Hello,

We are a small firm that builds packing cells to order, each for a single customer, and we sell about 50 a year. Please design a four-axis palletizing robot arm with a suction gripper, on a stand that can be rolled from one packing line to another. Our customers rearrange their halls often and won't let us drill their floors.

It lifts cartons of up to 40 kg, 450 x 400 mm and larger. They must stay level within 0.5° without attention from the program. The gripper's axis has to reach 1.9 m from the axis on which the robot turns. At 1.6 m it must serve carton tops from 0.4 to 1.4 m above the floor. Lines and pallets stand all round, so it needs a full turn. Half a turn with a 20 kg carton should take no more than 3.5 s; heavier ones may go slower.

The stand must pass a gate 2.2 m wide, and our hoist lifts 1,000 kg. The halls are dry but full of cardboard dust. The robot works two shifts behind a fence, to ISO 10218-1. If mains or air fail, neither arm nor carton may drop.

Controller and drives stay in our own cabinet, which must unplug for a move. It gives 400 V and 7 kW, and there is air at 6 bar. Other grippers of ours must fit the wrist: six M8 on an 80 mm circle round a 50 mm pilot.

We are machine builders with two fitters. Our mill travels only about 500 mm across, and 50 robots a year won't pay for dies or moulds. One robot without its cabinet should cost us no more than €30,000.

Regards

The designer's answer:

**What the cartons ask**

1. **Load cases.** The carton weighs 400 N. With the cups of point 14 its centre lies 290 mm ahead of the gripper's axis, so 2.2 m from the waist at the 1.9 m asked. Half a turn in 3.5 s needs 60°/s with ramps of 0.5 s; 65°/s does it in 180/65 + 0.5 = 3.3 s. 77°/s would save 0.4 s, but give an overrun 40 % more energy. The hard cases are full stretch, a drive failing at speed, and an overrun into a stop.

**Keeping weight off the elbow**

2. **A parallel linkage, not a serial arm.** A serial arm carries a drive at its elbow: a 20 kg motor and a 21 kg reducer, 840 mm out, add 41 x 9.81 x 0.84 = 340 N m at the shoulder. It also needs a driven axis to keep the carton level. Here both arm motors sit at the shoulder. One turns the lower arm; the other turns a 350 mm crank, whose rod moves the forearm's equally long tail. Two more rods and an elbow plate keep the wrist level.

3. **Link lengths.** The lower arm is 840, the forearm 950, and the wrist carries axis 4 another 155 ahead. The shoulder is 185 ahead of the waist and 890 high. With 160° between the arms the reach is 185 + 1,763 + 155 = 2,103 mm.

**Four drives**

4. **Shoulder.** About 126 kg hang at the elbow: 126 x 9.81 x 0.84 = 1,040 N m. With the arm's own weight the estimate is 1,200, plus 210 for acceleration. A 14.3 N m motor on a 54:1 reducer alone gives 14.3 x 54 x 0.8 = 618 N m. A 30:80 spur pair makes it 144:1 and 1,647 N m, and the reducer is rated at 1,600. The crank needs about 910 N m and gets the same motor, reducer, gears and cover. That keeps cost down, and so does doing without a balancer.

5. **Waist.** Acceleration asks an estimated 1,110 N m. A 21.5 N m motor through 25:111 teeth and a hollow 34.86:1 reducer gives 21.5 x 154.8 x 0.8 = 2,660, above the reducer's 1,960 rating, to which the drive holds it. The reducer's own bearings carry the tilting moment. Its hollow centre takes the cables.

6. **Flange.** A 1.91 N m motor and a 121:1 reducer give 185 N m, against a rating of 167.

**Standing on a floor that can't be drilled**

7. **Four legs, not three.** With feet at 1,250 mm, the tipping line between two legs is 884 mm from the waist; three legs bring it in to 625. The 175 x 5 square tubes reach 1,300 mm and stand 1,962 mm wide. Half the loaded weight on one foot gives 3.9 kN x 0.81 m / 187 cm³ = 17 MPa. The castors hang 6 mm clear of the floor until the feet are screwed up.

8. **Grip on the floor.** Rubber soles hold 0.5 x 7,460 N x 0.93 m = 3,470 N m about the waist. The waist's brake gives 20 x 154.8 = 3,100, and friction in the gears can raise that to 3,100/0.8 = 3,875. But much of it stops the motor's own rotor: at 65°/s, or 1.134 rad/s, the links have 1,110 x 0.5/1.134 = 490 kg m², and with gears and rotor an overrun's 540 J make 2 x 540/1.134² = 840. So 3,875 x 490/840 = 2,260 N m reach the stand, and it stays put; the soles' friction of 0.5 is to be tested on cardboard dust.

**Links from plate, housings from sand**

9. **Arms.** Cast arms need long patterns. Laser-cut S355 plates need none: 15 mm sides for the lower arm, 8 mm for the forearm, with thinner webs. Bearing seats are bored after welding, so weld distortion doesn't reach them.

10. **Rods.** At full stretch the crank reducer's 4,000 N m peak, twice what its drive may give, would put 4,000/(0.35 x sin 160°) = 33 kN into the drive rod. Its 42 x 30 section, bowed 36 mm, would see 27 MPa direct and 136 MPa in bending, together 163, which 6061-T6 bears, yielding at 240.

11. **Castings.** Pedestal and turret base are grey iron. The two cheeks are ductile iron because they take the blows of the arm's stops. Gear covers, wrist housing and terminal box are A356, to save weight. Seven sand patterns serve all eight castings. The pedestal is 600 mm wide, so its underside is milled in two halves.

12. **Pivots.** Elbow and wrist turn on shimmed taper roller pairs. Each shaft is screwed to the near side of its fork, and a bush slides in the far side, so the fork's width doesn't set the bearings.

**Stopping an overrun**

13. **Dampers that fold.** Rubber needs more travel than the shoulder has. Single-use steel dampers fold over 20 mm, at 30 kN for the lower arm and at 22 kN for the forearm's crank. At the waist a tooth pushes a slider that moves 45 mm each way, so the stop leaves the full turn free; only then does an aluminium damper fold, over 80 mm at 15 kN. Harder dampers would slew or rock the stand. These are enough because the drives are held to 65°/s and 1,960 N m at the waist, and to 60°/s and 2,000 N m at lower arm and crank. An overrun that its drive still pushes on then uses 540/(15 - 6.5) = 64 mm at the waist, 138/(30 - 18.8) = 12 mm at the lower arm, where the weight pushes too, and 125/(22 - 11.2) = 12 mm at the crank. Polyurethane buffers separate the two arms, and one on the turret catches the crank's lower end; whether they stop an overrun that its drive pushes on is still to be worked out, and if not, folding dampers must replace them.

**Holding the carton**

14. **Eight 80 mm cups.** They cover 386 x 350 mm and hold 8 x 170 = 1,360 N at -0.6 bar. A 40 kg carton at 3 m/s² with friction 0.5 asks 40 x (9.81 + 3/0.5) = 632 N. A non-return valve shuts the vacuum in, and each cup closes if uncovered.

**Cables, hoses and dust**

15. Two keyed sockets and an air inlet on the terminal box unplug the robot. Cables rise through a lined 66 mm bore, with 1.5 to 1.8 m free to twist. A 28 mm conduit runs inside the arms, and a 42 mm loop follows one whole turn of the flange. Encoder cells sit behind their own hatch, away from 400 V. O-rings and lip seals close the gear rooms and bearings.

**Making**
- Laser-cut: arm plates, stand plates, lids.
- Sawn: legs and stop bars.
- Sand-cast and milled: the eight castings.
- Turned: shafts, spacers, bushes; running faces for seals are ground.
- Plasma-cut and milled: rods and elbow plate.
- Hobbed: gears; the pinions are case-hardened.
- Gripper, of aluminium: forks and shelf laser-cut, beam and rails sawn, tool plate milled.
- Sintered PA12: cable clamps, sleeve liner and conduit junction.
- Bought: motors, reducers, bearings, seals, dampers, feet, castors, connectors, ejector, cups.

**Assembly and service**
1. Weld the stand; fit feet and castors; shim the sole plate; bolt on the pedestal, waist stop and terminal box.
2. Fit the waist reducer with its ring, then wheel, turret base and cable sleeve.
3. Fit the far cheek, its reducer and the lower arm, then that side's wheel, cover and motor; do the same with the near cheek and the crank.
4. Add dampers, buffers and the waist motor.
5. Hang the forearm; pin the drive rod; add elbow plate, wrist and levelling rods.
6. Fit the gripper, pull in the harness, grease, and set the zeros with gauge pins.

New grease drives the old out through plugs. A crushed damper is replaced.

**Check against the brief**
The model that follows doesn't yet have what the carton's hold needs after a failure: weaker brakes, more cups, an air tank and a 24 V buffer to match. These hold up its release.
- 40 kg: met by the drives, on the estimated torques. The cups' load chart allows 1.5 m/s and 3 m/s²; there an end cup sees 49 + 3 x 13.3 = 89 N of its 170, so a twofold reserve is missed until cups are added or 2.7 m/s² is set.
- Carton size: met; the cups cover 386 x 350 mm.
- Level within 0.5°: to be tested. The estimate is 0.15° at full reach and 0.40° at worst, with the lower arm far back.
- Reach: met, 2,103 mm.
- Carton tops at 1.6 m: met; the cups rise to 1,568 mm and go below 0.4 m.
- Full turn: met, ±180°.
- Half turn with 20 kg: met by calculation, 3.3 s.
- Gate: met, 1,962 mm.
- Rolling: met; each of four castors carries about 190 kg and is rated at 500.
- Mass: met; 760 kg, give or take 15 %.
- No drilling: met in normal work, 1,110 N m against the soles' 3,470. A waist overrun gives 15 kN x 0.3 m = 4,500 N m, of which the links' share, 4,500 x 490/840 = 2,625, reaches the stand, and the soles hold it; a damper of 20 kN would put 3,500 on them. If the brake falls in while the damper folds, (4,500 + 3,875) x 490/840 = 4,890 N m may still slew the stand, and the cell must then be taught again. This stays open: the weaker waist brake may give at most 3,470 x 840/490 - 4,500 = 1,450 N m with friction. Against rocking the weight sets 7,460 N x 0.884 m = 6,600 N m. An outstretched arm uses up an estimated 2,700 of it, 1,200 and 750 at its drives and the rest through the levelling rods and the shoulder's offset, and leaves 3,900. An overrun of the lower arm gives 30 kN x 0.17 m = 5,100 N m. Its links have 210 x 0.5/1.047 = 100 of the 2 x 138/1.047² = 252 kg m² that are stopped, so 5,100 x 100/252 = 2,020 N m reach the stand, or 3,450 if the brake adds its 2,880/0.8 = 3,600; on these estimates the feet stay down. The crank's 22 kN x 0.178 m = 3,920 N m ask less.
- Dust and two shifts: to be tested, once the life of reducers, gears and bearings has been worked out.
- ISO 10218-1: to be tested with cabinet and fence. The dampers' reserve rests on the drives' limits of speed and torque in point 13, so these are tested too.
- Power or air failure: met for the arm; the brakes hold 20 x 144 = 2,880 N m at each arm axis, against an estimated 1,200 at most. The carton's hold is missed: after a drive failure at the waist, brake and gear friction stop a carton 2.39 m out with 3,875/840 x 2.39 = 11 m/s², and an end cup may see 195 N, more than its 170; the crank's brake jolts harder. An overrun's 125 J at 60°/s, or 1.047 rad/s, make 2 x 125/1.047² = 228 kg m² there, so with friction the carton stops with 2,880/(0.8 x 228) x 0.95 = 15 m/s²; at 49 N and 13.3 more for each m/s², an end cup then sees 249. It needs the twofold reserve usual on cardboard, from weaker brakes on waist, lower arm and crank, which let the arm coast further but must still hold it, and from more cups between the two rows, to be worked out. Board also leaks, so an air tank behind a check valve must feed the ejector until the carton is set down. When the mains fail that takes minutes, so the 24 V buffer must let the arm down brake by brake and have the ejector blow only as the vacuum sinks; the leak, to be tested, sets the tank's size.
- 400 V, 7 kW: voltage met; power to be tested, for the three large axes accelerating together ask about 4.6 kW, and their gears and rotors 1.6 more. The 0.8 left must cover flange and losses, or the ramps be staggered.
- Air and unplugging: met; a 6 bar ejector, two sockets and one air inlet.
- Wrist interface: met; six M8 on 80 mm, pilot 50.
- Small numbers: met, without dies or moulds.
- Mill: open. Pedestal and 700 mm sole plate are milled in halves; the mill's length must be asked, for the forearm's end bores lie 1,300 mm apart, and if it is too short they must be bored outside.
- €30,000: not costed; quotes for bought parts and castings must settle it. Shared shoulder drives, no balancer and plate arms serve it.

Two more points stay open. The drive rod passes on the blow between the arms, so its length is checked afterwards; whether it yields must be worked out, and its section enlarged if so. The bolted drive joints of lower arm and crank each hold about 4,700 N m by friction and may slip in an overrun, so the zeros are checked too; if the overrun's torque there proves higher, the joints need stronger pins.

design.py (build123d, millimetres) builds the pieces and their assembly, and ends with product, the parts list, where each made piece names the folder of its shop programs. Its other words: bodies: what moves as one, the first standing still; joins: how the copies of a body hold; joints: a tree, each at 0 in the pose drawn; stops: copies that meet at the end of a range; loops: pins that close a linkage; couples: gears, screws, belts and cables; followers: pushed along until they touch; cables: drawn only; order: each copy with the way it comes from, and how far; show: about six seconds of the product at work; pushed: stays until it is moved on; yearly: how many are made in a year; spec: the ratings, loads, sizes and flows of such a product; drives: what moves each axis; tools: tool points with their payload. Part 1 of 5:

FILE: design.py
"""Four-axis parallel-link palletizing robot with a suction gripper, on a movable cross stand."""

import math
from functools import cache

from build123d import *


# ---- Axes. The arm points along -y; a link's angle counts from +y toward +z.
SHOULDER = (-185, 890)  # y, z of axes 2 and 3
LOWER_ARM, LOWER_ARM_ANGLE = 840, 100
FOREARM, CRANK, CRANK_ANGLE = 950, 350, 31.5  # the forearm's tail is as long as the crank, and parallel to it
LEVEL_ARM, FRONT_LEVEL_ANGLE = 260, 134
REAR_LEVEL_ARM, REAR_LEVEL_ANGLE = 300, 28  # the upper pin's head clears the lower arm while that crushes its damper
WRIST_OFFSET = 155  # axis 4 ahead of the wrist pivot
STAND_TURN, GRIPPER_TURN = 5, 10
WAIST_RANGE, FLANGE_RANGE, ARM_RANGE, CRANK_RANGE, SPREAD = 180, (-290, 70), (45, 180), (-15.5, 110), (25, 160)  # the spread: from crank to lower arm
OVERRUN = 1  # a stop meets its link so many degrees past the controller's limit
ARM_STOPS, SPREAD_STOPS = [(low - OVERRUN, high + OVERRUN) for low, high in (ARM_RANGE, SPREAD)]
CRANK_STOP = CRANK_RANGE[1] + OVERRUN

# ---- Shop standards
DRAFT, STOCK, LEAD_IN = 1, 3, 1
G14 = 13.16  # ISO 228 G1/4
PITCH = {3: 0.5, 4: 0.7, 5: 0.8, 6: 1, 8: 1.25, 10: 1.5, 12: 1.75, 16: 2, 20: 2.5, G14: 1.337}
TAP_DRILL = {3: 2.5, 4: 3.3, 5: 4.2, 6: 5, 8: 6.8, 10: 8.5, 12: 10.2, 16: 14, 20: 17.5, G14: 11.8}
CLEAR = {3: 3.4, 4: 4.5, 5: 5.5, 6: 6.6, 8: 9, 10: 11, 12: 13.5, 16: 17.5, 20: 22}
COUNTERBORE = {5: 10, 6: 11, 8: 15, 10: 18, 12: 20, 16: 26}
HEAD = {4: (7, 3), 5: (8.5, 4), 6: (10, 5), 8: (13, 6), 10: (16, 8), 12: (18, 10), 16: (24, 14)}  # ISO 4762: head, key
SLIP, PILOT_PLAY, WELD_GAP = 0.03, 0.06, 0.4  # the clearances of a pin, a spigot and a welded tube, on the diameter
TIGHT = 0.02  # the interference of a pressed bearing ring or pin
END_PLAY = 0.5  # a shaft ends so far short of the stack that its end washer clamps
SPOT, SHIM = 1.5, 1  # the depth of a seat that is faced into welded plate; a pack of shims as drawn
ZERO_PIN, ZERO_DEPTH = 8, 12  # at an axis's zero a gauge pin slides through a reamed hole in each of its two links
DOWEL = 12  # one round dowel or a spigot locates a piece, and one diamond pin clocks it
DIAMOND_STEP = 2  # a diamond pin's shank is so much thicker than its head, so the piece that it clocks traps it
DOWEL_SEATS = (DOWEL, DOWEL + DIAMOND_STEP)  # of a dowel and its diamond pin
EDGE_BREAK = 0.3  # the chamfer on the open edges of cut plates and milled faces; too small to draw
CORD, GROOVE = 2.5, (3, 2)  # O-rings in flat joints: squeezed 20 %, in a groove that they fill to 82 %
DRAIN = (10, 1)  # the grease outlets, for DIN 906 plugs; each lies across its reducer from the nipple


def polar(r, angle, centre=(0, 0)):
    return (centre[0] + r * math.cos(math.radians(angle)), centre[1] + r * math.sin(math.radians(angle)))


def ring(circle, count, start=0):
    return [polar(circle / 2, start + 360 * k / count) for k in range(count)]


def corners(x, y, centre=(0, 0)):
    return [(centre[0] + i * x, centre[1] + j * y) for i, j in ((1, 1), (-1, 1), (-1, -1), (1, -1))]


def shifted(points, by):
    return [(x + by[0], y + by[1]) for x, y in points]


def turned(points, angle):
    return [polar(math.hypot(x, y), angle + math.degrees(math.atan2(y, x))) for x, y in points]


def tangent(a, ra, b, rb):
    """The direction from two circles' centres to their common tangent on the left of the way from a to b."""
    return math.degrees(math.atan2(b[1] - a[1], b[0] - a[0]) + math.acos((ra - rb) / math.dist(a, b)))


ELBOW = polar(LOWER_ARM, LOWER_ARM_ANGLE, SHOULDER)
WRIST = polar(-FOREARM, CRANK_ANGLE, ELBOW)
CRANK_PIN, TAIL_PIN = polar(CRANK, CRANK_ANGLE, SHOULDER), polar(CRANK, CRANK_ANGLE, ELBOW)
FRONT_LEVEL, REAR_LEVEL = polar(LEVEL_ARM, FRONT_LEVEL_ANGLE), polar(REAR_LEVEL_ARM, REAR_LEVEL_ANGLE)

# ---- Stand
LEG, LEG_CORNER, LEG_REACH, LEG_Z = 175, 12, 1300, 134
LEG_WALL, CAP_T = 5, 5
PAD_T, FOOT_PAD = 15, 110
LEG_END = LEG_REACH - CAP_T
INNER_FOOT, OUTER_FOOT, CASTOR_AT = 615, 1250, 1105  # from the waist axis
CASTOR_HOLES = corners(30, 40)
CASTOR_H, CASTOR_D, CASTOR_TRAIL, CASTOR_T = 128, 100, 38, 5
TIP_PAD = (1058, 1280, 110)  # from, to, width; inside the tube
PLATE_T, PLATE_DOWEL_DEPTH = 25, 17
PLATE_OPENING = (480, 480, 40)
STAND_PLATE, SOLE_PLATE = (340, 60), (350, 60)  # half width, cut corner
PLATE_Z = LEG_Z + LEG
SOLE_T, SOLE_SHIM = PLATE_T - SHIM, 50  # faced on top, and shimmed on the welded stand under each bolt

# ---- Pedestal, from its underside
PEDESTAL_Z = PLATE_Z + 2 * PLATE_T
PEDESTAL, PEDESTAL_H, PEDESTAL_WALL = (300, 70), 155, 10
DECK = (133, 143)
DRUM_D, DRUM_H = 500, 250
PEDESTAL_BOLTS = corners(266, 150) + corners(150, 266)
PEDESTAL_DOWELS = [(270, 0), (-270, 0)]
BOLT_SEAT, LUG, RIB = 152, 38, (14, 70)  # lugs and ribs under the deck
CARRIER_SEAT, CARRIER_PAD_D, PILOT, CARRIER_O_RING = 169, 270, 5, 220
SLEEVE_D, SLEEVE_BORE, SLEEVE_SEAL = 80, 70, (80, 100, 10)
SEAL_FLOOR, SUMP = CARRIER_SEAT - 15, (70, -25, 10, 4)  # a channel leads from over the seal to the outlet: its radius, angle, width and depth
OUTLET_AT = (20, 120)  # in the near cut corner
OUTLET_WALL = (352, 374)
# The stop of axis 1: the waist ring's tooth pushes a slider onto a crash damper, and the slider's travel leaves the axis its whole turn
TOOTH_W, TOOTH_REACH, TOOTH_R = 40, 305, 3
STOP_PAD, STOP_FACE, STOP_Z, STOP_SCREWS = 90, 252, 226, [(70, 0), (-70, 0)]  # the pad on the drum's back: half width, face, middle
SLIDER, SLIDER_FOOT, SLIDER_PLAY, SLIDER_TRAVEL, SLIDER_BUFFER = (40, 65, 45), 22, 0.2, 45, (38, 115)
STOP_BACK, STOP_LUG, STOP_PIN_OUT, STOP_PIN_HEAD, DAMPER_GRIP = 26, 20, 48, (32, 6), 0.1
STOP_GAP = SLIDER[0] + 2 * (SLIDER_TRAVEL + SLIDER_BUFFER[1])
STOP_BRACKET, STOP_DOWELS, STOP_DOWEL_IN = (STOP_GAP + 2 * STOP_LUG, 45, 70), [(45, 0), (-45, 0)], 12  # the round dowel takes the blow, the screws its moment
WAIST_ZERO = (-70, 240)  # in pad, ring and turret
BACK_FACE = 296
CABLE_WINDOW, WINDOW_Z = (226, 50, 12), 100
BOX_SCREWS = corners(150, 25)  # about the window, in the lugs of two bolts
BOX, BOX_WALL, BOX_FLOOR, BOX_Z = (496, 146, 100), 9, 7, 126
BOX_WINDOW, BOX_SEAT = (0, WINDOW_Z - BOX_Z), BOX_FLOOR + 2
POWER_GLANDS, SIGNAL_GLANDS = shifted([(-101, 11), (-68, -11), (-35, 11)], BOX_WINDOW), shifted([(102, 11), (76, -11), (50, 11)], BOX_WINDOW)  # of axes 1 to 3
POWER_GLAND, SIGNAL_GLAND = dict(thread=(20, 1.5), length=8, flats=25, height=27, cable=13), dict(thread=(16, 1.5), length=7, flats=19, height=23, cable=7)
CONDUIT_PORT, CONDUIT_HOLE = (9, BOX_WINDOW[1]), 32.5  # for an M32 fitting
BOX_BOSSES = {18: shifted(BOX_SCREWS, BOX_WINDOW), 28: POWER_GLANDS + SIGNAL_GLANDS, 42: [CONDUIT_PORT]}  # by diameter
LID_T, LID_LUG, LID_INSET, LID_GAP = 4, 7, 2, 1
GASKET_T, GASKET_FITTED, PARTITION, LEAD_HOLE = 2, 1.6, (128, 12), (60, 14)  # the cells' room is walled off: x and thickness, z and size of the leads' hole
LID_ROW, LID_COLUMNS, HATCH_COLUMNS = 61, (-236, -118, 0, 118), (172, 236)
LID_SCREWS, HATCH_SCREWS = [[(x, side * LID_ROW) for x in columns for side in (1, -1)] for columns in (LID_COLUMNS, HATCH_COLUMNS)]
SOCKETS, SOCKET_CUTOUT, SOCKET_SCREWS = [(x, BOX_WINDOW[1]) for x in (-62, 62)], (86, 35), corners(51.5, 16)  # size 16B bulkhead housing
AIR_INLET, EARTH_STUD, EARTH_WASHER_T, EARTH_RING_T = (0, 14), (-180, 22), 0.7, 1
EARTH_BAR, EARTH_BAR_AT, EARTH_WAYS, EARTH_BAR_SCREWS = (88, 9, 12), (-170, -35), range(-28, 29, 8), [(38, 0), (-38, 0)]
BOARD, BOARD_AT, BOARD_HOLES, STANDOFF = (100, 70, 1.6), (188, 0), corners(45, 30), (4.2, 10)
BOARD_CELLS, CELL_PEGS = [(18, 24), (18, 6)], [(-2.75, -6), (-49.2, 6)]  # the plus ends of two AA holders, and their pegs
BOARD_OUTLETS = [(x, -22) for x in (-27, -9, 9, 27)]  # one for each encoder

# ---- Reducers: z from the flange's seat toward the input
WAIST_REDUCER = dict(flange=(345, 30), body=(284, -46), pilot=(280, 48), carrier=(240, -54, 50), input=(120, 84), hub=(146, 66, 100), ratio=34.86,
                     case_holes=ring(317, 12, 15), case_screw=12, bolts=ring(190, 9), bolt=16, bolt_seat=34, wheel_holes=ring(124, 6, 30), recess=0, spigot=9, bearing=(80, 100, 10))
SHOULDER_REDUCER = dict(flange=(250, 20), body=(200, -47), pilot=None, carrier=(172, -50, 23), input=(96, 50), hub=(112, 33, 70), ratio=54,
                        case_holes=ring(230, 12, 15), case_screw=10, bolts=ring(142, 9, 90), bolt=12, bolt_seat=10, wheel_holes=ring(92, 6, 30), recess=120, spigot=8, bearing=(40, 62, 12))
WRIST_REDUCER = dict(flange=(145, 16), body=(122, -25), pilot=(105, 28), carrier=(94, -28, 26), input=(28, 0), ratio=121, case_holes=ring(134, 12, 15), case_screw=6)
DRAW_BOLT_SEAT, SMALL_THREAD = 20, (5, 12)  # in the wrist reducer's input; in its motor's shaft

# ---- Servo motors and spur stages
LARGE_MOTOR = dict(frame=180, flange=18, pilot=(114.3, 3), shaft=(35, 62.5), key=(10, 8, 50), body=195, length=245, cap=120, holes=ring(200, 4, 45), hole=13.5, plugs=((160, 34), (216, 24)))
LONG_MOTOR = LARGE_MOTOR | dict(body=235, length=285, plugs=((200, 34), (256, 24)))
SMALL_MOTOR = dict(frame=60, flange=7, pilot=(50, 3), shaft=(14, 30), key=(5, 5, 20), body=92, length=124, cap=56, holes=ring(70, 4, 45), hole=5.5, plugs=((76, 16), (108, 14)))
WAIST_GEARS, SHOULDER_GEARS = (3, 25, 111), (2, 30, 80)  # module, pinion, wheel
BACKLASH, WHEEL_SEAT, PINION_FACE, PINION_HUB = 0.15, 12, 26, 48
WAIST_RELIEF, COVER_RELIEF, RELIEF_DEPTH = 346, 170, 2  # milled into the cast roofs over the wheels
PINION_FROM, PINION_TO = 5, 64  # from the motor's face
WAIST_OFFSET = WAIST_GEARS[0] * sum(WAIST_GEARS[1:]) / 2
SHOULDER_OFFSET = SHOULDER_GEARS[0] * sum(SHOULDER_GEARS[1:]) / 2
WAIST_MOTOR_ANGLE = 45
WAIST_MOTOR = polar(WAIST_OFFSET, WAIST_MOTOR_ANGLE)
ANGLED_PLUG, ANGLED_PLUG_TURNS = (1.05, 1.3), (0, -50)  # the place and length of its outlet, in diameters; the outlets point down
WHEEL_WINDOWS, WHEEL_WINDOW_D = ring(222, 8), 60
ADAPTER_T, ADAPTER_SPIGOT, ADAPTER_BORE, ADAPTER_SCREWS = 20, 100, 88, corners(75, 40)
ADAPTER_O_RING = 125  # on both faces

# ---- Turret
WAIST_SEAT_Z = PEDESTAL_Z + CARRIER_SEAT - WAIST_REDUCER["carrier"][1]
RING_Z, RING_D, RING_T = WAIST_SEAT_Z + WAIST_REDUCER["flange"][1], 518, 20
RING_THREAD, RING_DOWEL_DEPTH = (15.2, 18), 13  # depths of thread and drill: blind, for the grease lies on the ring
RING_LAND = (300, 1)  # where it is clamped for facing, sunk last
TURRET_Z, TURRET_H, ROOF = RING_Z + RING_T, 58, 20
TURRET_TOP = TURRET_Z + TURRET_H
TURRET_HALF, TURRET_FRONT, TURRET_BACK, TURRET_WALL = 260, -335, 260, 14
TURRET_CORNERS = (15, 60)  # front, rear
GEAR_ROOM, PINION_ROOM = 176, 49  # radii
TURRET_BOLT_ANGLES = range(90, 361, 30)
TURRET_BOLTS = [polar(218, a) for a in TURRET_BOLT_ANGLES]
TURRET_DOWELS = [polar(195, a) for a in (120, 300)]
SLEEVE_FLANGE, SLEEVE_SCREWS, SLEEVE_O_RING = (120, 6), ring(106, 4, 45), 88
LINER_BORE, LINER_MOUTH = 66, (88, 4)
BUFFER_AT, WAIST_NIPPLE = (0, 150), (-110, 80)
CLAMPS_AT, CLAMP, SADDLE_H, CLAMP_CAP_H, CLAMP_WASHER = [(115, 8), (-115, 8)], (24, 84), 34, 16, (6.4, 16, 1.5)
CLAMP_SCREWS, POWER_LANE, SIGNAL_LANE, CLAMP_SQUEEZE = [(0, 34), (0, -34)], 20, 6, 0.4
NAME_PLATE, NAME_PLATE_SCREWS = (112, 40, 1.5), [(48, 0), (-48, 0)]
NAME_PAD = 2  # milled into the turret's front
# Cheeks and gear covers: x across, y up from the shoulder axis, z from the arm's middle plane
CHEEK_R, CHEEK, CHEEK_H = 150, (190, 215), SHOULDER[1] - TURRET_TOP
BARREL_D, BARREL_END, BARREL_WALL, BARREL_SEAT = 254, 104, 13, 170
REDUCER_SEAT = 205
CHEEK_FOOT = (110, 21)  # its inner end, thickness under the screws
FOOT_SCREWS = [(x, z) for x in (-137, 137) for z in (126, 158)]
FOOT_DOWELS, CHEEK_DOWEL_DEPTH = [(-105, 142), (105, 142)], 12
CHEEK_RIB, LUG_R, LUG_ROOT_R = (64, 80), 36, 60
COLLAR_BOSS = 8
CRANK_ZERO, ARM_ZERO, ZERO_Z = (70, 70), (100, 190), 130  # the holes' angles in cheek and spacer, in line with the crank level and the arm upright
# The stops of axes 2 and 3: a ledge behind the far cheek's barrel carries a crash damper above and one below for the lower arm, and one below for the crank
BUFFER_STUD, DAMPER, CRANK_DAMPER_D = (10, 15), (25, 34), 22
LEDGE_R, LEDGE_HALF, LEDGE_FACES, LEDGE_END = 169, 29, (20, 62), 52
ARM_DAMPER_R, CRANK_DAMPER_R = 170, 178  # the crank's is the lighter one, for it stands far beside its reducer
ARM_HEEL_TIP, CRANK_HEEL_TIP = ARM_DAMPER_R + 20, CRANK_DAMPER_R + 12  # both pass over the turret's roof
COVER_FACE, COVER_TOP, COVER_HALF, COVER_WALL = 235, 280, 97, 10
COVER_BOTTOM = 2 - CHEEK_H
COVER_SCREWS = [polar(138, a) for a in range(0, 181, 30)] + [(i * 138, y) for i in (-1, 1) for y in (-66, -128)] + [(i * 122, -182) for i in (-1, 1)]
COVER_DRAIN = (-SHOULDER_OFFSET, 246)  # y, z in the side
STUB_SHOULDER = 46  # of the stub that carries the wheel's bearing and leads the grease in
COVER_BOSS = (30, 10)  # keeps the threads of the motor flange blind

# ---- Lower arm: x from the shoulder toward the elbow, y forward
ARM_IN, ARM_T, WEB_T = 85, 15, 6
ARM_OUT = ARM_IN + ARM_T
ARM_SEAT = ARM_OUT - SPOT
ARM_HUB_R, ARM_TOP_R, ARM_REAR, ARM_BELLY = 128, 60, -68, (480, 105)
ARM_WINDOWS = [[(640, 27), (648, -3), (710, -5), (703, 22)], [(536, 40), (550, -3), (628, -5), (612, 34)],
               [(388, 55), (414, -5), (508, -6), (474, 50)], [(212, 78), (240, -3), (366, -4), (330, 66)]]
FRONT_WEB, WEB_LIP = ((55, 104), (705, 55)), 20  # the ends of its outer face
REAR_WEB = (345, 640)
FRONT_WEB_WINDOWS, REAR_WEB_WINDOWS, WEB_WINDOW = (95, 312, 540), (70,), (104, 64, 14)
WEB_HOLDER = 426  # of the conduit
STOP_BAR, STOP_BAR_BACK, CONDUIT_LANE = (50, 20), 70, 64  # the lower bar's buffers meet the crank so far short of its eye
BUFFER, TAIL_BUFFER, TAIL_STUD = (60, 40), (80, 40), 25  # two for the crank's plates, one for the drive rod's upper eye
TAIL_AT_STOP = polar(CRANK, -SPREAD_STOPS[1], (LOWER_ARM, 0))
ARM_BEARING, ARM_BEARING_PLAY = (170, 196, 13), 0.12  # its outer ring floats, for the far reducer locates the arm
ARM_BEARING_Z = (ARM_IN + 1, ARM_IN + 1 + ARM_BEARING[2])
SPACER_D, SPACER_BORE, SPACER_SEAT = 177, 104, 180
LINK_PIN, CARRIER_PIN, *SPACER_SCREWS = [turned(SHOULDER_REDUCER["bolts"], 20)[gap] for gap in (0, 4, 1, 6)]  # between the bolts
SPACER_PIN, SPACER_PIN_IN, SPACER_PIN_OUT, SPACER_SCREW_SEAT = 10, 12, 8, 43
# Crank
CRANK_TUBE, CRANK_BARREL, CRANK_SEAT, HEEL_T = (203, 8), (-54, 72), 75, 20
CRANK_T, CRANK_EYE_R, CRANK_ROOT = 20, 43, 42  # the root: degrees to each side on the barrel
CRANK_WINDOW = [(135, 32), (135, -32), (290, -20), (290, 20)]
CRANK_IN = 21
CRANK_OUT, CRANK_DISC = CRANK_IN + CRANK_T, (CRANK_SEAT + SPOT - CRANK_T, CRANK_SEAT + SPOT)

# ---- Forearm: x from the elbow toward the tail, y up
FORE_IN, FORE_T, SKIN_T = 62, 8, 5
FORE_OUT = FORE_IN + FORE_T
CROWN_R, TIP_R, TAIL_R, LOBE_R = 192, 54, 48, 68
FORE_WAIST = ((-105, 12), (55, 10))  # where the lower edges meet the elbow's lobe
FORE_WINDOWS = [[(-66, 149), (-222, 121), (-262, 30), (-180, 38), (-58, 92)], [(-244, 114), (-420, 90), (-462, 17), (-294, 27)],
                [(-456, 80), (-654, 54), (-672, 1), (-490, 15)], [(-678, 48), (-850, 26), (-870, -12), (-696, -1)]]
TOP_FROM, TOP_TAIL = 125, 25  # the top plate ends so far short of the tip and the tail
TOP_WINDOWS, TOP_WINDOW = [125 + 203 * k for k in range(4)], (96, 54, 20)
TOP_NOTCH = (110, 70, 20)  # about the front edge: room for the wrist motor while the crank's damper is crushed
FLOOR_PLATE = (200, 790)  # along the lower edge from the tip; the conduit hangs free ahead of it
FLOOR_HOLDERS = (46, 248)  # of the conduit, each under a window
HUB_END, CONE_BACK, SEAL_W = 78, 68, 8
TAPER_30210 = dict(bore=50, od=90, t=21.75, b=20, c=17, roller=9.4, angle=16, apex=-128)
TAPER_30207 = dict(bore=35, od=72, t=18.25, b=17, c=15, roller=8.7, angle=14, apex=-116)
ELBOW_HUB_D, WRIST_HUB_D, COLLAR_WALL = 114, 88, 5
# In each fork the shaft is screwed to the near side, and its end screw clamps the bearings between its shoulder and a bush that slides in the far side.
ELBOW_BORE, WRIST_BORE = [size["bore"] + 2 * COLLAR_WALL for size in (TAPER_30210, TAPER_30207)]
BUSH_FLOOR, SHIM_ROOM, PULLER_DEPTH = 5, 2, 14  # a shimmed shaft's steps end so far short
ELBOW_CAP, ELBOW_CAP_SCREWS = (100, 10), ring(76, 6)
WRIST_CAP, WRIST_CAP_SCREWS = (78, 8), ring(60, 6)

# ---- Rods, pins and the elbow plate
ROD_T, ROD_DEPTH, ROD_BOW, ROD_KNEE, ROD_EYE_R = 30, 42, 36, 135, 36
REAR_BOW = 45  # clears the cheek's barrel while the lower arm crushes its damper
ROD_BEARING, ROD_SHOULDER = (25, 47, 12), 41  # 6005-2RS
DRIVE_BEARING, DRIVE_SEAT, DRIVE_CLIP = (30, 55, 34), 25, (52.8, 57.4, 1.5)  # SL04 5006-PP between two snap rings WRE 55
DRIVE_EYE_R, DRIVE_RECESS, DRIVE_BORE, BUSH_PROUD = 40, 62, 40, 2
PIN_D, RING_OD, PIN_HEAD, TAIL_CAP, TAIL_CAP_SCREWS = 25, 31, (50, 6), (64, 7), ring(50, 4)
RING_W = ROD_T - 2 * ROD_BEARING[2]
ROD_PLAY = 0.1  # an eye's shoulder is so much thinner than its spacer ring, and its land than the room between its snap rings
LEVEL_PLATE, LEVEL_T = ARM_OUT + 2, 25  # on the far side
LEVEL_ROD = LEVEL_PLATE + LEVEL_T + RING_W
LONG_COLLAR = CHEEK[0] - LEVEL_ROD - ROD_T
SHORT_STACK, LONG_STACK = LEVEL_T + RING_W + ROD_T, LEVEL_T + LONG_COLLAR + ROD_T
PIN_STEP, WASHER = 1.5, (44, 7, 1)  # diameter, thickness, boss
COLLAR_D, RECESS = 44, (RING_OD + 1, 2)  # collars, washers and heads bear on aluminium with their wide faces: a recess takes the boss
LEVEL_HUB_R, LEVEL_EYE_R = 66, 34
CUP_D, CUP_FLANGE, CUP_SCREWS = 92, (124, 10), ring(109, 6, 15)
WRIST_COLLAR = 13
CUP_CONES = (ARM_OUT + WRIST_COLLAR, ARM_OUT + 2 * WRIST_COLLAR + 2 * TAPER_30207["b"])  # the backs of its two cones
CUP_ENDS = (CUP_CONES[0] - 10, CUP_CONES[1] + 10)

# ---- Wrist: from the wrist pivot, axes as the product's
EAR_IN = CONE_BACK + WRIST_COLLAR
EAR_OUT = EAR_IN + LEVEL_T
EAR_R, EAR_RELIEF, EAR_FRONT, MAST_R = 45, (-53, 66, 11), -118, 36
WRIST_BASE, WRIST_PARTING, WRIST_FRONT, WRIST_BACK = (-111, -67), -90, -240, -62
EAR_CAST = (74.5, 112)  # the plates' faces at the parting
WRIST_SEAT, WRIST_HOLE, NECK, BELL_PLAY = -85, 116, (84, 113), 0.5
WRIST_MOTOR_Z, WRIST_MOTOR_TURN, WRIST_PLUG_TURNS = -21, 0, (-60, -60)
WRIST_O_RING, WRIST_NIPPLE = 54, (80, -58)  # the nipple's angle and height
# The junction on the mast joins conduit and loop, and lets the motor's cables out
JUNCTION, JUNCTION_D, JUNCTION_FEET, JUNCTION_FOOT_D, JUNCTION_PAD = (-53, -38, 2), 44, [(22, 30), (-20, -22)], 20, 21  # its knee from axis 4; its feet from the knee
CONDUIT_THREAD, MOTOR_GLAND = (32, 1.5), dict(thread=(25, 1.5), length=8, flats=29, height=28, cable=8)
JUNCTION_PORTS = [(90, 0, 28), (-70, 60, 34), (-20, 0, 32)]  # bearing, rise and length: to the conduit, the loop and the gland
INSERT, FOOT_SEAT = (7, 10), 25  # M6, heat-set; the spot faces on the mast
FLANGE_D, FLANGE_T, FLANGE_BORE = 100, 20, (50, 6)
TOOL_HOLES, TOOL_DOWELS = ring(80, 6, 30), (((42, 0), 6, 10), ((-40, 0), 8, 14))  # the tool face: 6 x M8 on 80, pilot 50, dowels 6 and 8
FLANGE_SCREWS = [polar(33, a + b) for a in (90, 270) for b in (-42, -18, 18, 42)]
FLANGE_SPIGOT = (40, 4)
TOOL_PIN = TOOL_DOWELS[1][1] - DIAMOND_STEP
FLANGE_PIN_AT, FLANGE_PIN, FLANGE_PIN_IN, FLANGE_O_RING = (30, 0), 6, 8, 42
FLANGE_ZERO, OUTLET_ACCESS = (-72, 40), 14  # in tool plate and housing; the way to the grease outlet through beam and tool plate
FLANGE_Z = WRIST[1] + WRIST_BASE[0] + WRIST_REDUCER["carrier"][1] - FLANGE_T

# ---- Gripper: from the tool face, the fork pointing along -y
TOOL_PLATE = (170, 104, 25)
BEAM, FORK_IN, FORK_T = 60, 165, 10
BEAM_Z = -TOOL_PLATE[2] - BEAM / 2
BEAM_SCREWS, BEAM_END_SCREWS, BEAM_BORE = corners(70, 19), ring(46, 8, 22.5), (22, 85)
FORK_R, FORK_BOTTOM, FORK_TIP, FORK_TIP_R = 40, -162, -440, 17
RAIL, RAIL_SPAN, RAIL_Z, GALLERY_Z = (24, 30), (-450, -130), -155, 20
CUPS = [-155 - 90 * k for k in range(4)]
CUP_PORT, END_PORT, THROAT = (10.5, 12.6), 14, 6  # depths of thread and drill, and the hole from each cup to the gallery
RAIL_SCREWS, RAIL_SCREW_Z = (-200, -380), 7
SHELF, SHELF_Z, SHELF_T, SHELF_SCREWS = (-295, -40), -110, 10, (-270, -110)
SHELF_WINDOW = ((0, -235), (250, 70, 15))
HOSE_HOLE = ((-85, -135), 14)
EJECTOR_AT, EJECTOR_SCREWS = (-75, -110), [(0, 46), (0, -46)]
BRACKET_AT, BRACKET_TURN, BRACKET_W, BRACKET_T, BRACKET_BEND = (128, -76), -35, 50, 3, (70, 4)  # angle, inside radius
BRACKET_FOOT, BRACKET_HOLE, BRACKET_SCREWS = 24, (80, CONDUIT_HOLE), [(15, 14), (-15, 14)]

# ---- Conduit
CONDUIT_D, LOOP_D, HOLDER_H = 28, 42, 35

UP, DOWN = (Align.CENTER, Align.CENTER, Align.MIN), (Align.CENTER, Align.CENTER, Align.MAX)
FLIP = Rot(0, 180, 0)


# ---- Features that many pieces share
def disc(d, z0, z1, at=((0, 0),), mode=Mode.ADD, plane=Plane.XY):
    with Locations(*[plane.location * Pos(x, y, min(z0, z1)) for x, y in at]):
        Cylinder(d / 2, abs(z1 - z0), align=UP, mode=mode)


def bore(d, z0, z1, at=((0, 0),), plane=Plane.XY):
    disc(d, z0, z1, at, Mode.SUBTRACT, plane)


def drilled_depth(d, depth):
    return math.ceil(depth + 3 * PITCH[d])


def tapped(d, face, depth, at=((0, 0),), plane=Plane.XY):
    """Blind threads from the face, toward -z if depth is negative."""
    bore(d, face, face + depth, at, plane)
    bore(TAP_DRILL[d], face, face + math.copysign(drilled_depth(d, abs(depth)), depth), at, plane)


def counterbored(d, face, seat, end, at):
    bore(CLEAR[d], face, end, at)
    bore(COUNTERBORE[d], face, seat, at)


def led_in(d, mouth):
    """A hole right through toward -z of its mouth, with a lead-in there."""
    with Locations(mouth):
        CounterSinkHole(d / 2, d / 2 + LEAD_IN, counter_sink_angle=90)


def o_ring_line(inside):
    """The middle line of the O-ring with this bore."""
    return Wire.make_circle((inside + CORD) / 2)


def groove(line, face, way):
    """An O-ring's groove along the line, from the face toward +z (way 1) or -z."""
    outer, inner = sorted((line.offset_2d(side * GROOVE[0] / 2) for side in (1, -1)), key=lambda wire: -wire.length)
    add(Pos(0, 0, face) * Solid.extrude(Face(outer, [inner]), (0, 0, way * GROOVE[1])), mode=Mode.SUBTRACT)


def rims(part, *circles):
    """The round edges about z with these (diameter, z)."""
    return [e for e in part.edges().filter_by(GeomType.CIRCLE)
            if any(abs(2 * e.radius - d) < 1e-3 and (e.arc_center - Vector(0, 0, z)).length < 1e-3 for d, z in circles)]


def drafted(sketch, z0, z1):
    """A prism from z0 to z1 that narrows by the draft."""
    prisms = [Solid.extrude_taper(f if f.normal_at().Z > 0 else -f, (0, 0, abs(z1 - z0)), DRAFT) for f in sketch.faces()]
    return [Pos(0, 0, z0) * (p if z1 > z0 else p.mirror(Plane.XY)) for p in prisms]


def hollow(sketch, z0, z1, radius=4):
    """A drafted pocket from z0, up or down, to its floor at z1, with a fillet round the floor."""
    return [prism.fillet(radius, prism.faces().sort_by(Axis.Z)[-1 if z1 > z0 else 0].edges()) for prism in drafted(sketch, z0, z1)]


def cone(d, z0, z1, at=((0, 0),), mode=Mode.ADD):
    """A round boss or hole, d across at z0, that narrows by the draft toward z1."""
    with Locations(*[Pos(x, y, z0) * (FLIP if z1 < z0 else Pos()) for x, y in at]):
        Cone(d / 2, d / 2 - lean(z1 - z0), abs(z1 - z0), align=UP, mode=mode)


def lean(height):
    return abs(height) * math.tan(math.radians(DRAFT))


def rounded(points, radius):
    turn = sum(a[0] * b[1] - a[1] * b[0] for a, b in zip(points, points[1:] + points[:1]))
    with BuildSketch() as shape:
        Polygon(*(points if turn > 0 else points[::-1]), align=None)
        fillet(shape.vertices(), radius)
    return shape.sketch


def octagon(half, cut, radius):
    return rounded([p for x, y in corners(1, 1) for p in ((x * half, y * (half - cut)), (x * (half - cut), y * half))[::x * y]], radius)


def arch(radius, bottom, corner):
    """Round above the origin, square below."""
    with BuildSketch() as shape:
        with BuildLine():
            Polyline((-radius, 0), (-radius, bottom), (radius, bottom), (radius, 0))
            ThreePointArc((radius, 0), (0, radius), (-radius, 0))
        make_face()
        fillet(shape.vertices().group_by(Axis.Y)[0], corner)
    return shape.sketch


def lever(*circles):
    """The outline round (centre, radius) circles, listed clockwise."""
    ways = [tangent(*a, *b) for a, b in zip(circles, circles[1:] + circles[:1])]
    with BuildSketch() as shape:
        with BuildLine():
            for k, (centre, r) in enumerate(circles):
                after, r_after = circles[(k + 1) % len(circles)]
                CenterArc(centre, r, ways[k], (ways[k - 1] - ways[k]) % 360)
                Line(polar(r, ways[k], centre), polar(r_after, ways[k], after))
        make_face()
    return shape.sketch


def near(sketch, *points):
    return [sketch.vertices().sort_by_distance((*p, 0))[0] for p in points]


def sharp(face, vertex):
    at = Vector(vertex)
    ways = [e.tangent_at(k) for e in face.edges() for k in (0, 1) if (e.position_at(k) - at).length < 1e-4]
    return len(ways) == 2 and abs(ways[0].dot(ways[1])) < 0.99


def radial(angle):
    """A plane through the z axis whose y is up and whose z points out at this angle."""
    return Plane((0, 0, 0), (*polar(1, angle + 90), 0), (*polar(1, angle), 0))


def gear_outline(module, teeth):
    """Involute teeth of 20 degrees, one of them on +x."""
    pitch = module * teeth / 2
    base, tip, root = pitch * math.cos(math.radians(20)), pitch + module, pitch - 1.25 * module
    involute = lambda r: math.tan(a := math.acos(min(base / r, 1))) - a
    half = lambda r: math.degrees((math.pi * module / 2 - BACKLASH) / (2 * pitch) + involute(pitch) - involute(r))
    flank = [max(base, root), pitch - 0.2 * module, tip]
    arc = lambda *points: Edge.make_three_point_arc(*[polar(*p) for p in points])
    tooth = [arc(*[(r, side * half(r)) for r in flank]) for side in (-1, 1)]
    tooth += [arc((tip, -half(tip)), (tip, 0), (tip, half(tip))), arc((root, half(root)), (root, 180 / teeth), (root, 360 / teeth - half(root)))]
    if base > root:
        tooth += [Edge.make_line(polar(root, side * half(root)), polar(base, side * half(base))) for side in (-1, 1)]
    return Face(Wire([edge.rotate(Axis.Z, 360 * k / teeth) for k in range(teeth) for edge in tooth]))


# ---- Stand
def leg(start, sides):
    """Square tube along x, with holes in its underside for feet and castor."""
    with BuildPart() as tube:
        with BuildSketch(Plane.YZ.offset(start)):
            RectangleRounded(LEG, LEG, LEG_CORNER)
            RectangleRounded(LEG - 2 * LEG_WALL, LEG - 2 * LEG_WALL, LEG_CORNER - LEG_WALL, mode=Mode.SUBTRACT)
        extrude(amount=LEG_END - start)
        for d, holes in leg_holes(sides):
            bore(d, -LEG / 2, 0, holes)
    return tube.part


def leg_holes(sides):
    return [(CLEAR[20], [(s * x, 0) for s in sides for x in (INNER_FOOT, OUTER_FOOT)]),
            (CLEAR[8], [(s * (CASTOR_AT + x), y) for s in sides for x, y in CASTOR_HOLES])]


def make_long_leg():
    return leg(-LEG_END, (1, -1))


def make_short_leg():
    return leg(LEG / 2, (1,))


def make_leg_cap():
    with BuildPart() as cap:
        with BuildSketch():
            RectangleRounded(LEG, LEG, LEG_CORNER)
        extrude(amount=CAP_T)
    return cap.part


def make_foot_pad():
    with BuildPart() as pad:
        with BuildSketch():
            RectangleRounded(FOOT_PAD, FOOT_PAD, 8)
        extrude(amount=PAD_T)
        bore(20, 0, PAD_T)
    return pad.part


def make_tip_pad():
    """Takes the outer foot and the castor's screws; its origin is the castor's axis."""
    with BuildPart() as pad:
        extrude(rounded(corners((TIP_PAD[1] - TIP_PAD[0]) / 2, TIP_PAD[2] / 2, ((TIP_PAD[0] + TIP_PAD[1]) / 2 - CASTOR_AT, 0)), 8), PAD_T)
        bore(20, 0, PAD_T, [(OUTER_FOOT - CASTOR_AT, 0)])
        bore(8, 0, PAD_T, CASTOR_HOLES)
    return pad.part


def stand_plate(size, thickness, hole, pin_holes, pin_depth):
    with BuildPart() as plate:
        with BuildSketch():
            add(octagon(*size, 12))
            RectangleRounded(*PLATE_OPENING, mode=Mode.SUBTRACT)
        extrude(amount=thickness)
        bore(hole, 0, thickness, PEDESTAL_BOLTS)
        for d, at in zip(pin_holes, PEDESTAL_DOWELS):
            bore(d, thickness - pin_depth, thickness, [at])
    return plate.part


def make_stand_plate():
    return stand_plate(STAND_PLATE, PLATE_T, 16, DOWEL_SEATS, PLATE_DOWEL_DEPTH)


def make_sole_plate():
    return stand_plate(SOLE_PLATE, SOLE_T, CLEAR[16], (DOWEL, DOWEL), SOLE_T)


# ---- Pedestal
PEDESTAL_PARTING = sum(DECK) / 2
BACK = Plane((0, 0, 0), (-1, 0, 0), (0, 1, 0))  # seen from behind: y is up, z points to the rear
CORNER, SUMP_HOLE = radial(-45), polar(*SUMP[:2])


def pedestal_casting():
    half, cut = PEDESTAL
    inner = octagon(half - PEDESTAL_WALL, cut - 6, 8)
    with BuildSketch() as room:  # under the deck, between the lugs of bolts and dowels
        add(octagon(half - PEDESTAL_WALL - 1, cut - 6, 8))
        for x, y in PEDESTAL_BOLTS + PEDESTAL_DOWELS:
            with Locations(Pos(x, y) * Rot(0, 0, 90 * round(math.degrees(math.atan2(y, x)) / 90)) * Pos(LUG, 0)):
                RectangleRounded(3 * LUG - 6, LUG - 4, 12, mode=Mode.SUBTRACT)
    with BuildSketch() as ribs:
        with PolarLocations(half * 0.71, 4, 45):
            Rectangle(half * 1.02, RIB[0])
    with BuildSketch() as pad:
        add(rounded(corners(STOP_PAD, 14, (0, STOP_FACE - 9)), 2))
        Circle((DRUM_D - PEDESTAL_WALL) / 2, mode=Mode.SUBTRACT)
    with BuildPart() as casting:
        add(drafted(octagon(half, cut, 12), PEDESTAL_PARTING, -STOCK) + drafted(octagon(half, cut, 12), PEDESTAL_PARTING, PEDESTAL_H))
        add(hollow(inner, PEDESTAL_H, DECK[1], 3) + hollow(room.sketch, -STOCK, DECK[0]), mode=Mode.SUBTRACT)
        add(drafted(ribs.sketch, DECK[0], DECK[0] - RIB[1]))
        cone(DRUM_D, DECK[1], DRUM_H)
        cone(DRUM_D - 2 * PEDESTAL_WALL + 4, DRUM_H, DECK[1], mode=Mode.SUBTRACT)
        cone(CARRIER_PAD_D, DECK[1], CARRIER_SEAT + PILOT)
        fillet([e for e in casting.edges().filter_by(GeomType.CIRCLE) if e.is_closed and abs(e.arc_center.Z - DECK[1]) < 1e-3], 5)
        cone(LUG - 2, DECK[1], BOLT_SEAT + STOCK, PEDESTAL_BOLTS)
        add(drafted(pad.sketch, DECK[1], DRUM_H))
        add(drafted(rounded(turned(corners(9, 16, (OUTLET_WALL[0] + 9, OUTLET_AT[0] - 2)), -45), 3), DECK[0], OUTLET_AT[1] - 12))
        with BuildSketch(BACK.offset(half)):
            with Locations((0, WINDOW_Z)):
                RectangleRounded(*CABLE_WINDOW)
        extrude(amount=-2 * PEDESTAL_WALL, mode=Mode.SUBTRACT)
        cone(SLEEVE_D + 10, CARRIER_SEAT + PILOT, PEDESTAL_PARTING, mode=Mode.SUBTRACT)
        cone(SLEEVE_D + 10 - 2 * lean(CARRIER_SEAT + PILOT - PEDESTAL_PARTING), PEDESTAL_PARTING, DECK[0] - 1, mode=Mode.SUBTRACT)
    return casting.part


def make_pedestal():
    carrier = WAIST_REDUCER["carrier"][0]
    with BuildPart() as pedestal:
        add(pedestal_casting())
        split(bisect_by=Plane.XY)
        split(bisect_by=BACK.offset(BACK_FACE), keep=Keep.BOTTOM)
        bore(carrier, CARRIER_SEAT, CARRIER_SEAT + PILOT)
        bore(SLEEVE_SEAL[1], SEAL_FLOOR, CARRIER_SEAT)
        bore(SLEEVE_SEAL[1] - 6, DECK[0] - 1, CARRIER_SEAT)
        chamfer(rims(pedestal, (carrier, CARRIER_SEAT + PILOT), (SLEEVE_SEAL[1], CARRIER_SEAT)), LEAD_IN)
        tapped(16, CARRIER_SEAT, -25, WAIST_REDUCER["bolts"])
        groove(o_ring_line(CARRIER_O_RING), CARRIER_SEAT, -1)
        bore(LUG + 2, BOLT_SEAT, BOLT_SEAT + STOCK, PEDESTAL_BOLTS)
        bore(CLEAR[16], 0, BOLT_SEAT, PEDESTAL_BOLTS)
        bore(DOWEL, 0, 24, PEDESTAL_DOWELS)
        tapped(6, BACK_FACE, -13, shifted(BOX_SCREWS, (0, WINDOW_Z)), BACK)
        with BuildSketch(Plane.XY.offset(CARRIER_SEAT)):
            SlotCenterPoint(polar(SLEEVE_SEAL[1] / 2, SUMP[1]), SUMP_HOLE, SUMP[2])
        extrude(amount=-SUMP[3], mode=Mode.SUBTRACT)
        bore(DRAIN[0], DECK[0], CARRIER_SEAT - SUMP[3], [SUMP_HOLE])
        bore(DRAIN[0], OUTLET_WALL[0] - 1, OUTLET_WALL[1] + 1, [OUTLET_AT], CORNER)
        with Locations((0, STOP_FACE, STOP_Z - STOP_BRACKET[1] / 2)):
            Box(2 * STOP_PAD, 2 * STOCK, DRUM_H, align=(Align.CENTER, Align.MIN, Align.MIN), mode=Mode.SUBTRACT)
        bore(12, STOP_FACE, STOP_FACE - 26, shifted(STOP_SCREWS, (0, STOP_Z)), BACK)
        bore(DOWEL, STOP_FACE, STOP_FACE - 26, shifted(STOP_DOWELS, (0, STOP_Z)), BACK)
        bore(ZERO_PIN, DRUM_H - ZERO_DEPTH, DRUM_H, [WAIST_ZERO])
    return pedestal.part


def make_stop_bracket():
    with BuildPart() as bracket:
        Box(*STOP_BRACKET, align=UP)
        with Locations((0, 0, STOP_BACK)):
            Box(STOP_GAP, *STOP_BRACKET[1:], align=UP, mode=Mode.SUBTRACT)
        led_in(PIN_D, Plane.YZ.location * Pos(0, STOP_PIN_OUT, STOP_BRACKET[0] / 2))
        counterbored(12, STOP_BACK, STOP_BACK - 13, 0, STOP_SCREWS)
        for d, at in zip(DOWEL_SEATS, STOP_DOWELS):
            bore(d, 0, STOP_DOWEL_IN, [at])
    return bracket.part


SLIDER_MIDDLE = (0, SLIDER[1] / 2 - SLIDER_FOOT, STOP_BACK + SLIDER_PLAY + SLIDER[2] / 2)


def make_stop_slider():  # the bracket's back keeps it upright
    with BuildPart() as slider:
        with Locations(SLIDER_MIDDLE):
            Box(*SLIDER)
        led_in(PIN_D, Plane.YZ.location * Pos(0, STOP_PIN_OUT, SLIDER[0] / 2))
    return slider.part


LEAD_WAY = Plane((PARTITION[0], 0, LEAD_HOLE[0]), (0, 1, 0), (1, 0, 1))  # drilled aslant from the cells' room


def box_rooms():
    """The mouths of the two rooms, round the lugs of the lids' screws"""
    with BuildSketch() as rooms:
        Rectangle(*[size - 2 * (BOX_WALL - LID_INSET) for size in BOX[:2]])
        with Locations((PARTITION[0], 0)):
            Rectangle(PARTITION[1], BOX[1], mode=Mode.SUBTRACT)
        with Locations(*LID_SCREWS, *HATCH_SCREWS):
            Rectangle(2 * LID_LUG, 2 * LID_LUG, mode=Mode.SUBTRACT)
        fillet(rooms.vertices(), 4)
    return rooms.sketch


def box_room(outline):
    with BuildPart() as room:
        extrude(outline, BOX[2] + 2 - BOX_FLOOR, dir=(0, 0, -1))
        draft([f for f in room.faces() if abs(f.normal_at().Z) < 0.5], Plane.XY, -DRAFT)
        fillet(room.edges().group_by(Axis.Z)[0], 2)
    return room.part


def terminal_box_casting():
    with BuildPart() as casting:
        add(drafted(rounded(corners(BOX[0] / 2, BOX[1] / 2), 10), -2, BOX[2] + 2))
        add([Pos(0, 0, BOX[2] + 2) * box_room(outline) for outline in box_rooms().faces()], mode=Mode.SUBTRACT)
        for d, at in BOX_BOSSES.items():
            cone(d, BOX_FLOOR, BOX_SEAT + 2, at)
    return casting.part


def make_terminal_box():
    with BuildPart() as box:
        add(terminal_box_casting())
        Box(2 * BOX[0], 2 * BOX[1], BOX[2], align=UP, mode=Mode.INTERSECT)
        for d, at in BOX_BOSSES.items():
            bore(d + 2, BOX_SEAT, BOX_SEAT + 2, at)
        bore(CLEAR[6], 0, BOX_SEAT, shifted(BOX_SCREWS, BOX_WINDOW))
        bore(POWER_GLAND["thread"][0], 0, BOX_SEAT, POWER_GLANDS)
        bore(SIGNAL_GLAND["thread"][0], 0, BOX_SEAT, SIGNAL_GLANDS)
        bore(CONDUIT_HOLE, 0, BOX_SEAT, [CONDUIT_PORT])
        tapped(5, BOX[2], -12, LID_SCREWS + HATCH_SCREWS)
        bore(LEAD_HOLE[1], -20, 20, plane=LEAD_WAY)
    return box.part


def lid_outline(side=0):
    """The whole rim's, or the part to the left (-1) or the right (1) of the partition."""
    with BuildSketch() as outline:
        RectangleRounded(BOX[0] - 2 * LID_INSET, BOX[1] - 2 * LID_INSET, 8)
        if side:
            split(bisect_by=Plane.YZ.offset(PARTITION[0] + side * LID_GAP / 2), keep=Keep.TOP if side > 0 else Keep.BOTTOM)
    return outline.sketch


def make_box_gasket():  # squeezed 20 %
    with BuildPart() as gasket:
        with BuildSketch():
            add(lid_outline())
            add(box_rooms(), mode=Mode.SUBTRACT)
        extrude(amount=GASKET_T)
        bore(CLEAR[5], 0, GASKET_T, LID_SCREWS + HATCH_SCREWS)
    return gasket.part


def make_connector_plate():
    with BuildPart() as plate:
        with BuildSketch():
            add(lid_outline(-1))
            with Locations(*SOCKETS):
                RectangleRounded(*SOCKET_CUTOUT, 3, mode=Mode.SUBTRACT)
        extrude(amount=LID_T)
        bore(CLEAR[5], 0, LID_T, LID_SCREWS)
        bore(4, 0, LID_T, [p for at in SOCKETS for p in shifted(SOCKET_SCREWS, at)] + shifted(EARTH_BAR_SCREWS, EARTH_BAR_AT))
        bore(16.5, 0, LID_T, [AIR_INLET])
        bore(6, 0, LID_T, [EARTH_STUD])
    return plate.part


def make_battery_hatch():  # carries the board, so that the cells are changed with the 400 V room shut
    with BuildPart() as plate:
        extrude(lid_outline(1), LID_T, dir=(0, 0, 1))
        bore(CLEAR[5], 0, LID_T, HATCH_SCREWS)
        bore(STANDOFF[0], 0, LID_T, shifted(BOARD_HOLES, BOARD_AT))
    return plate.part


def make_battery_board():  # keeps the four absolute encoders counting while the cabinet is off
    with BuildPart() as board:
        Box(*BOARD, align=UP)
        bore(3.2, 0, BOARD[2], BOARD_HOLES)
        bore(2.6, 0, BOARD[2], [p for cell in BOARD_CELLS for p in shifted(CELL_PEGS, cell)])
    return board.part

# ---- Waist and turret
def keyhole(radius, pinion_radius, blend):
    """Round the waist's wheel and its pinion."""
    with BuildSketch() as shape:
        with Locations(Rot(0, 0, WAIST_MOTOR_ANGLE)):
            Circle(radius)
        with Locations(Pos(*WAIST_MOTOR) * Rot(0, 0, WAIST_MOTOR_ANGLE + 180)):
            Circle(pinion_radius)
        fillet(shape.vertices(), blend)
    return shape.sketch


def turret_seal_line():
    return keyhole(GEAR_ROOM + 6, PINION_ROOM + 3.5, 8).wire()


def make_waist_ring():
    with BuildPart() as plate:
        with BuildSketch() as outline:
            Circle(RING_D / 2)
            RectangleRounded(TOOTH_W, TOOTH_REACH, TOOTH_R, align=(Align.CENTER, Align.MAX))
            fillet([v for v in outline.vertices() if sharp(outline.face(), v)], 10)
        extrude(amount=RING_T)
        bore(WAIST_REDUCER["pilot"][0], 0, RING_T)
        bore(RING_LAND[0], RING_T - RING_LAND[1], RING_T)
        chamfer(rims(plate, (WAIST_REDUCER["pilot"][0], 0)), LEAD_IN)
        bore(12, 0, RING_THREAD[0], WAIST_REDUCER["case_holes"])
        bore(TAP_DRILL[12], 0, RING_THREAD[1], WAIST_REDUCER["case_holes"])
        bore(12, 0, RING_T, TURRET_BOLTS)
        for d, at in zip(DOWEL_SEATS, TURRET_DOWELS):
            bore(d, RING_T - RING_DOWEL_DEPTH, RING_T, [at])
        bore(ZERO_PIN, 0, RING_T, [WAIST_ZERO])
        groove(turret_seal_line(), RING_T, -1)
    return plate.part


def wheel_width(reducer):
    return reducer["spigot"] + reducer["bearing"][2]


def wheel(gears, reducer, windows=()):
    """Its bore takes the centre gear's spigot and, beyond that, the gear's outer bearing."""
    width, seat = wheel_width(reducer), reducer["bearing"][1] - TIGHT
    pilot = seat if reducer["hub"][2] == reducer["bearing"][1] else reducer["hub"][2]
    with BuildPart() as gear:
        extrude(gear_outline(gears[0], gears[2]), width, dir=(0, 0, 1))
        bore(seat, 0, width)
        bore(pilot, 0, reducer["spigot"])
        chamfer(rims(gear, (pilot, 0), (seat, width)), LEAD_IN / 2)
        counterbored(8, width, WHEEL_SEAT, 0, reducer["wheel_holes"])
        if windows:
            bore(WHEEL_WINDOW_D, 0, width, windows)
    return gear.part


def make_waist_wheel():
    return wheel(WAIST_GEARS, WAIST_REDUCER, WHEEL_WINDOWS)


def make_shoulder_wheel():
    return wheel(SHOULDER_GEARS, SHOULDER_REDUCER)


PINION_L, KEYWAY = PINION_TO - PINION_FROM, (LARGE_MOTOR["key"][0], LARGE_MOTOR["shaft"][0] / 2 + 3.3)  # DIN 6885 key 10 x 8


def pinion(gears):
    shaft = LARGE_MOTOR["shaft"][0]
    with BuildPart() as gear:
        extrude(gear_outline(gears[0], gears[1]), PINION_FACE, dir=(0, 0, 1))
        disc(PINION_HUB, PINION_FACE, PINION_L)
        bore(shaft, 0, PINION_L)
        chamfer(rims(gear, (shaft, PINION_L), (PINION_HUB, PINION_L)), LEAD_IN / 2)
        Box(KEYWAY[1], KEYWAY[0], PINION_L, align=(Align.MIN, Align.CENTER, Align.MIN), mode=Mode.SUBTRACT)
    return gear.part


def make_waist_pinion():
    return pinion(WAIST_GEARS)


def make_shoulder_pinion():
    return pinion(SHOULDER_GEARS)


SLEEVE_L = TURRET_TOP - PEDESTAL_Z - SEAL_FLOOR + 6


def make_cable_sleeve():  # turns with the turret and keeps the cables out of the grease
    d = SLEEVE_D - SLIP
    with BuildPart() as sleeve:
        disc(d, -SLEEVE_L, 0)
        disc(SLEEVE_FLANGE[0], 0, SLEEVE_FLANGE[1])
        bore(SLEEVE_BORE, -SLEEVE_L, SLEEVE_FLANGE[1])
        chamfer(rims(sleeve, (d, -SLEEVE_L), (SLEEVE_BORE, -SLEEVE_L), (SLEEVE_BORE, SLEEVE_FLANGE[1])), 2 * LEAD_IN)
        bore(CLEAR[6], 0, SLEEVE_FLANGE[1], SLEEVE_SCREWS)
    return sleeve.part


def make_sleeve_liner():  # the cables twist against plastic, and leave over a rounded mouth at each end
    low, top = PEDESTAL_Z + DECK[0] - TURRET_TOP, SLEEVE_FLANGE[1] + LINER_MOUTH[1]
    with BuildPart() as liner:
        disc(SLEEVE_BORE - 0.3, low, top)
        disc(LINER_MOUTH[0], SLEEVE_FLANGE[1], top)
        bore(LINER_BORE, low, top)
        fillet(rims(liner, (LINER_BORE, top)), 6)
        fillet(rims(liner, (LINER_BORE, low)), 1.5)
    return liner.part


def clamp_half(height, holder=False):
    """Grips two power and two encoder cables, which run along x on z = 0"""
    with BuildPart() as block:
        with BuildSketch():
            RectangleRounded(*CLAMP, 4)
        extrude(amount=height)
        for size, lane in ((POWER_GLAND, POWER_LANE), (SIGNAL_GLAND, SIGNAL_LANE)):
            bore(size["cable"] - CLAMP_SQUEEZE, -CLAMP[0], CLAMP[0], [(lane, 0), (-lane, 0)], Plane.YZ)
        bore(CLEAR[6], 0, height, CLAMP_SCREWS)
        if holder:
            counterbored(6, 0, height - WEB_T, height, [(0, 0)])
    return block.part


def make_cable_saddle():
    return clamp_half(SADDLE_H)


def make_cable_clamp():
    return clamp_half(CLAMP_CAP_H, holder=True)


CLAMP_THREADS = [p for at in CLAMPS_AT for p in shifted(CLAMP_SCREWS, at)]
TURRET_PARTING, TURRET_STOCK = TURRET_H - ROOF / 2, 2.5
FRONT = Plane.XZ  # seen from ahead: y is up, z points forward
CHEEK_BOLTS = [(side * z, SHOULDER[0] + x) for side in (1, -1) for x, z in FOOT_SCREWS]
CHEEK_PINS, CHEEK_DOWELS = [[(side * z, SHOULDER[0] + x) for side in (1, -1)] for x, z in FOOT_DOWELS]


def turret_outline(inset):
    with BuildSketch() as outline:
        with Locations((0, (TURRET_FRONT + TURRET_BACK) / 2)):
            Rectangle(2 * (TURRET_HALF - inset), TURRET_BACK - TURRET_FRONT - 2 * inset)
        fillet(outline.vertices().group_by(Axis.Y)[0], TURRET_CORNERS[0])
        fillet(outline.vertices().group_by(Axis.Y)[-1], TURRET_CORNERS[1] - inset)
    return outline.sketch


def turret_base_casting():
    with BuildSketch() as cells:  # between the spokes that carry the bolts
        add(turret_outline(TURRET_WALL))
        add(keyhole(GEAR_ROOM + 12, PINION_ROOM + 12, 10), mode=Mode.SUBTRACT)
        for angle in TURRET_BOLT_ANGLES:
            with Locations(Rot(0, 0, angle)):
                Rectangle(RING_D, 32, align=(Align.MIN, Align.CENTER), mode=Mode.SUBTRACT)
        with Locations((0, TURRET_FRONT)):
            Rectangle(2 * TURRET_HALF, 60, mode=Mode.SUBTRACT)
        fillet([v for f in cells.faces() for v in f.vertices() if sharp(f, v)], 6)
    with BuildPart() as casting:
        add(drafted(turret_outline(0), TURRET_PARTING, -TURRET_STOCK) + drafted(turret_outline(0), TURRET_PARTING, TURRET_H + TURRET_STOCK))
        add(hollow(keyhole(GEAR_ROOM, PINION_ROOM, 10), -TURRET_STOCK, TURRET_H - ROOF) + hollow(cells.sketch, -TURRET_STOCK, TURRET_H - ROOF), mode=Mode.SUBTRACT)
        for d, at in ((SLEEVE_D, (0, 0)), (ADAPTER_BORE, WAIST_MOTOR)):
            for z in (TURRET_H - ROOF - 1, TURRET_H + TURRET_STOCK):
                cone(d - 2 * STOCK + 2 * lean(z - TURRET_PARTING), z, TURRET_PARTING, [at], Mode.SUBTRACT)
    return casting.part


def make_turret_base():
    with BuildPart() as base:
        add(turret_base_casting())
        Box(4 * TURRET_HALF, 4 * TURRET_HALF, TURRET_H, align=UP, mode=Mode.INTERSECT)
        split(bisect_by=FRONT.offset(-TURRET_FRONT - NAME_PAD), keep=Keep.BOTTOM)
        bore(SLEEVE_D, 0, TURRET_H)
        chamfer(rims(base, (SLEEVE_D, TURRET_H)), LEAD_IN)
        bore(ADAPTER_SPIGOT, TURRET_H - PILOT - 1, TURRET_H, [WAIST_MOTOR])
        bore(ADAPTER_BORE, TURRET_H - ROOF - 1, TURRET_H, [WAIST_MOTOR])
        counterbored(12, TURRET_H, TURRET_H - 13, 0, TURRET_BOLTS)
        bore(DOWEL, 0, TURRET_H, TURRET_DOWELS)
        for d, at in zip(DOWEL_SEATS, (CHEEK_DOWELS, CHEEK_PINS)):
            bore(d, TURRET_H - CHEEK_DOWEL_DEPTH, TURRET_H, at)
        tapped(12, TURRET_H, -24, CHEEK_BOLTS + [BUFFER_AT])
        tapped(10, TURRET_H, -24, shifted(ADAPTER_SCREWS, WAIST_MOTOR))
        tapped(6, TURRET_H, -12, SLEEVE_SCREWS + CLAMP_THREADS)
        groove(o_ring_line(SLEEVE_O_RING), TURRET_H, -1)
        bore(6, TURRET_H - ROOF - 1, TURRET_H, [WAIST_NIPPLE])
        bore(WAIST_RELIEF, 0, TURRET_H - ROOF + RELIEF_DEPTH)
        bore(CLEAR[ZERO_PIN], 0, TURRET_H, [WAIST_ZERO])
        tapped(4, -TURRET_FRONT - NAME_PAD, -9, shifted(NAME_PLATE_SCREWS, (0, TURRET_H / 2)), FRONT)
    return base.part


def make_name_plate():
    with BuildPart() as plate:
        with BuildSketch():
            RectangleRounded(*NAME_PLATE[:2], 3)
        extrude(amount=NAME_PLATE[2])
        bore(CLEAR[4], 0, NAME_PLATE[2], NAME_PLATE_SCREWS)
    return plate.part
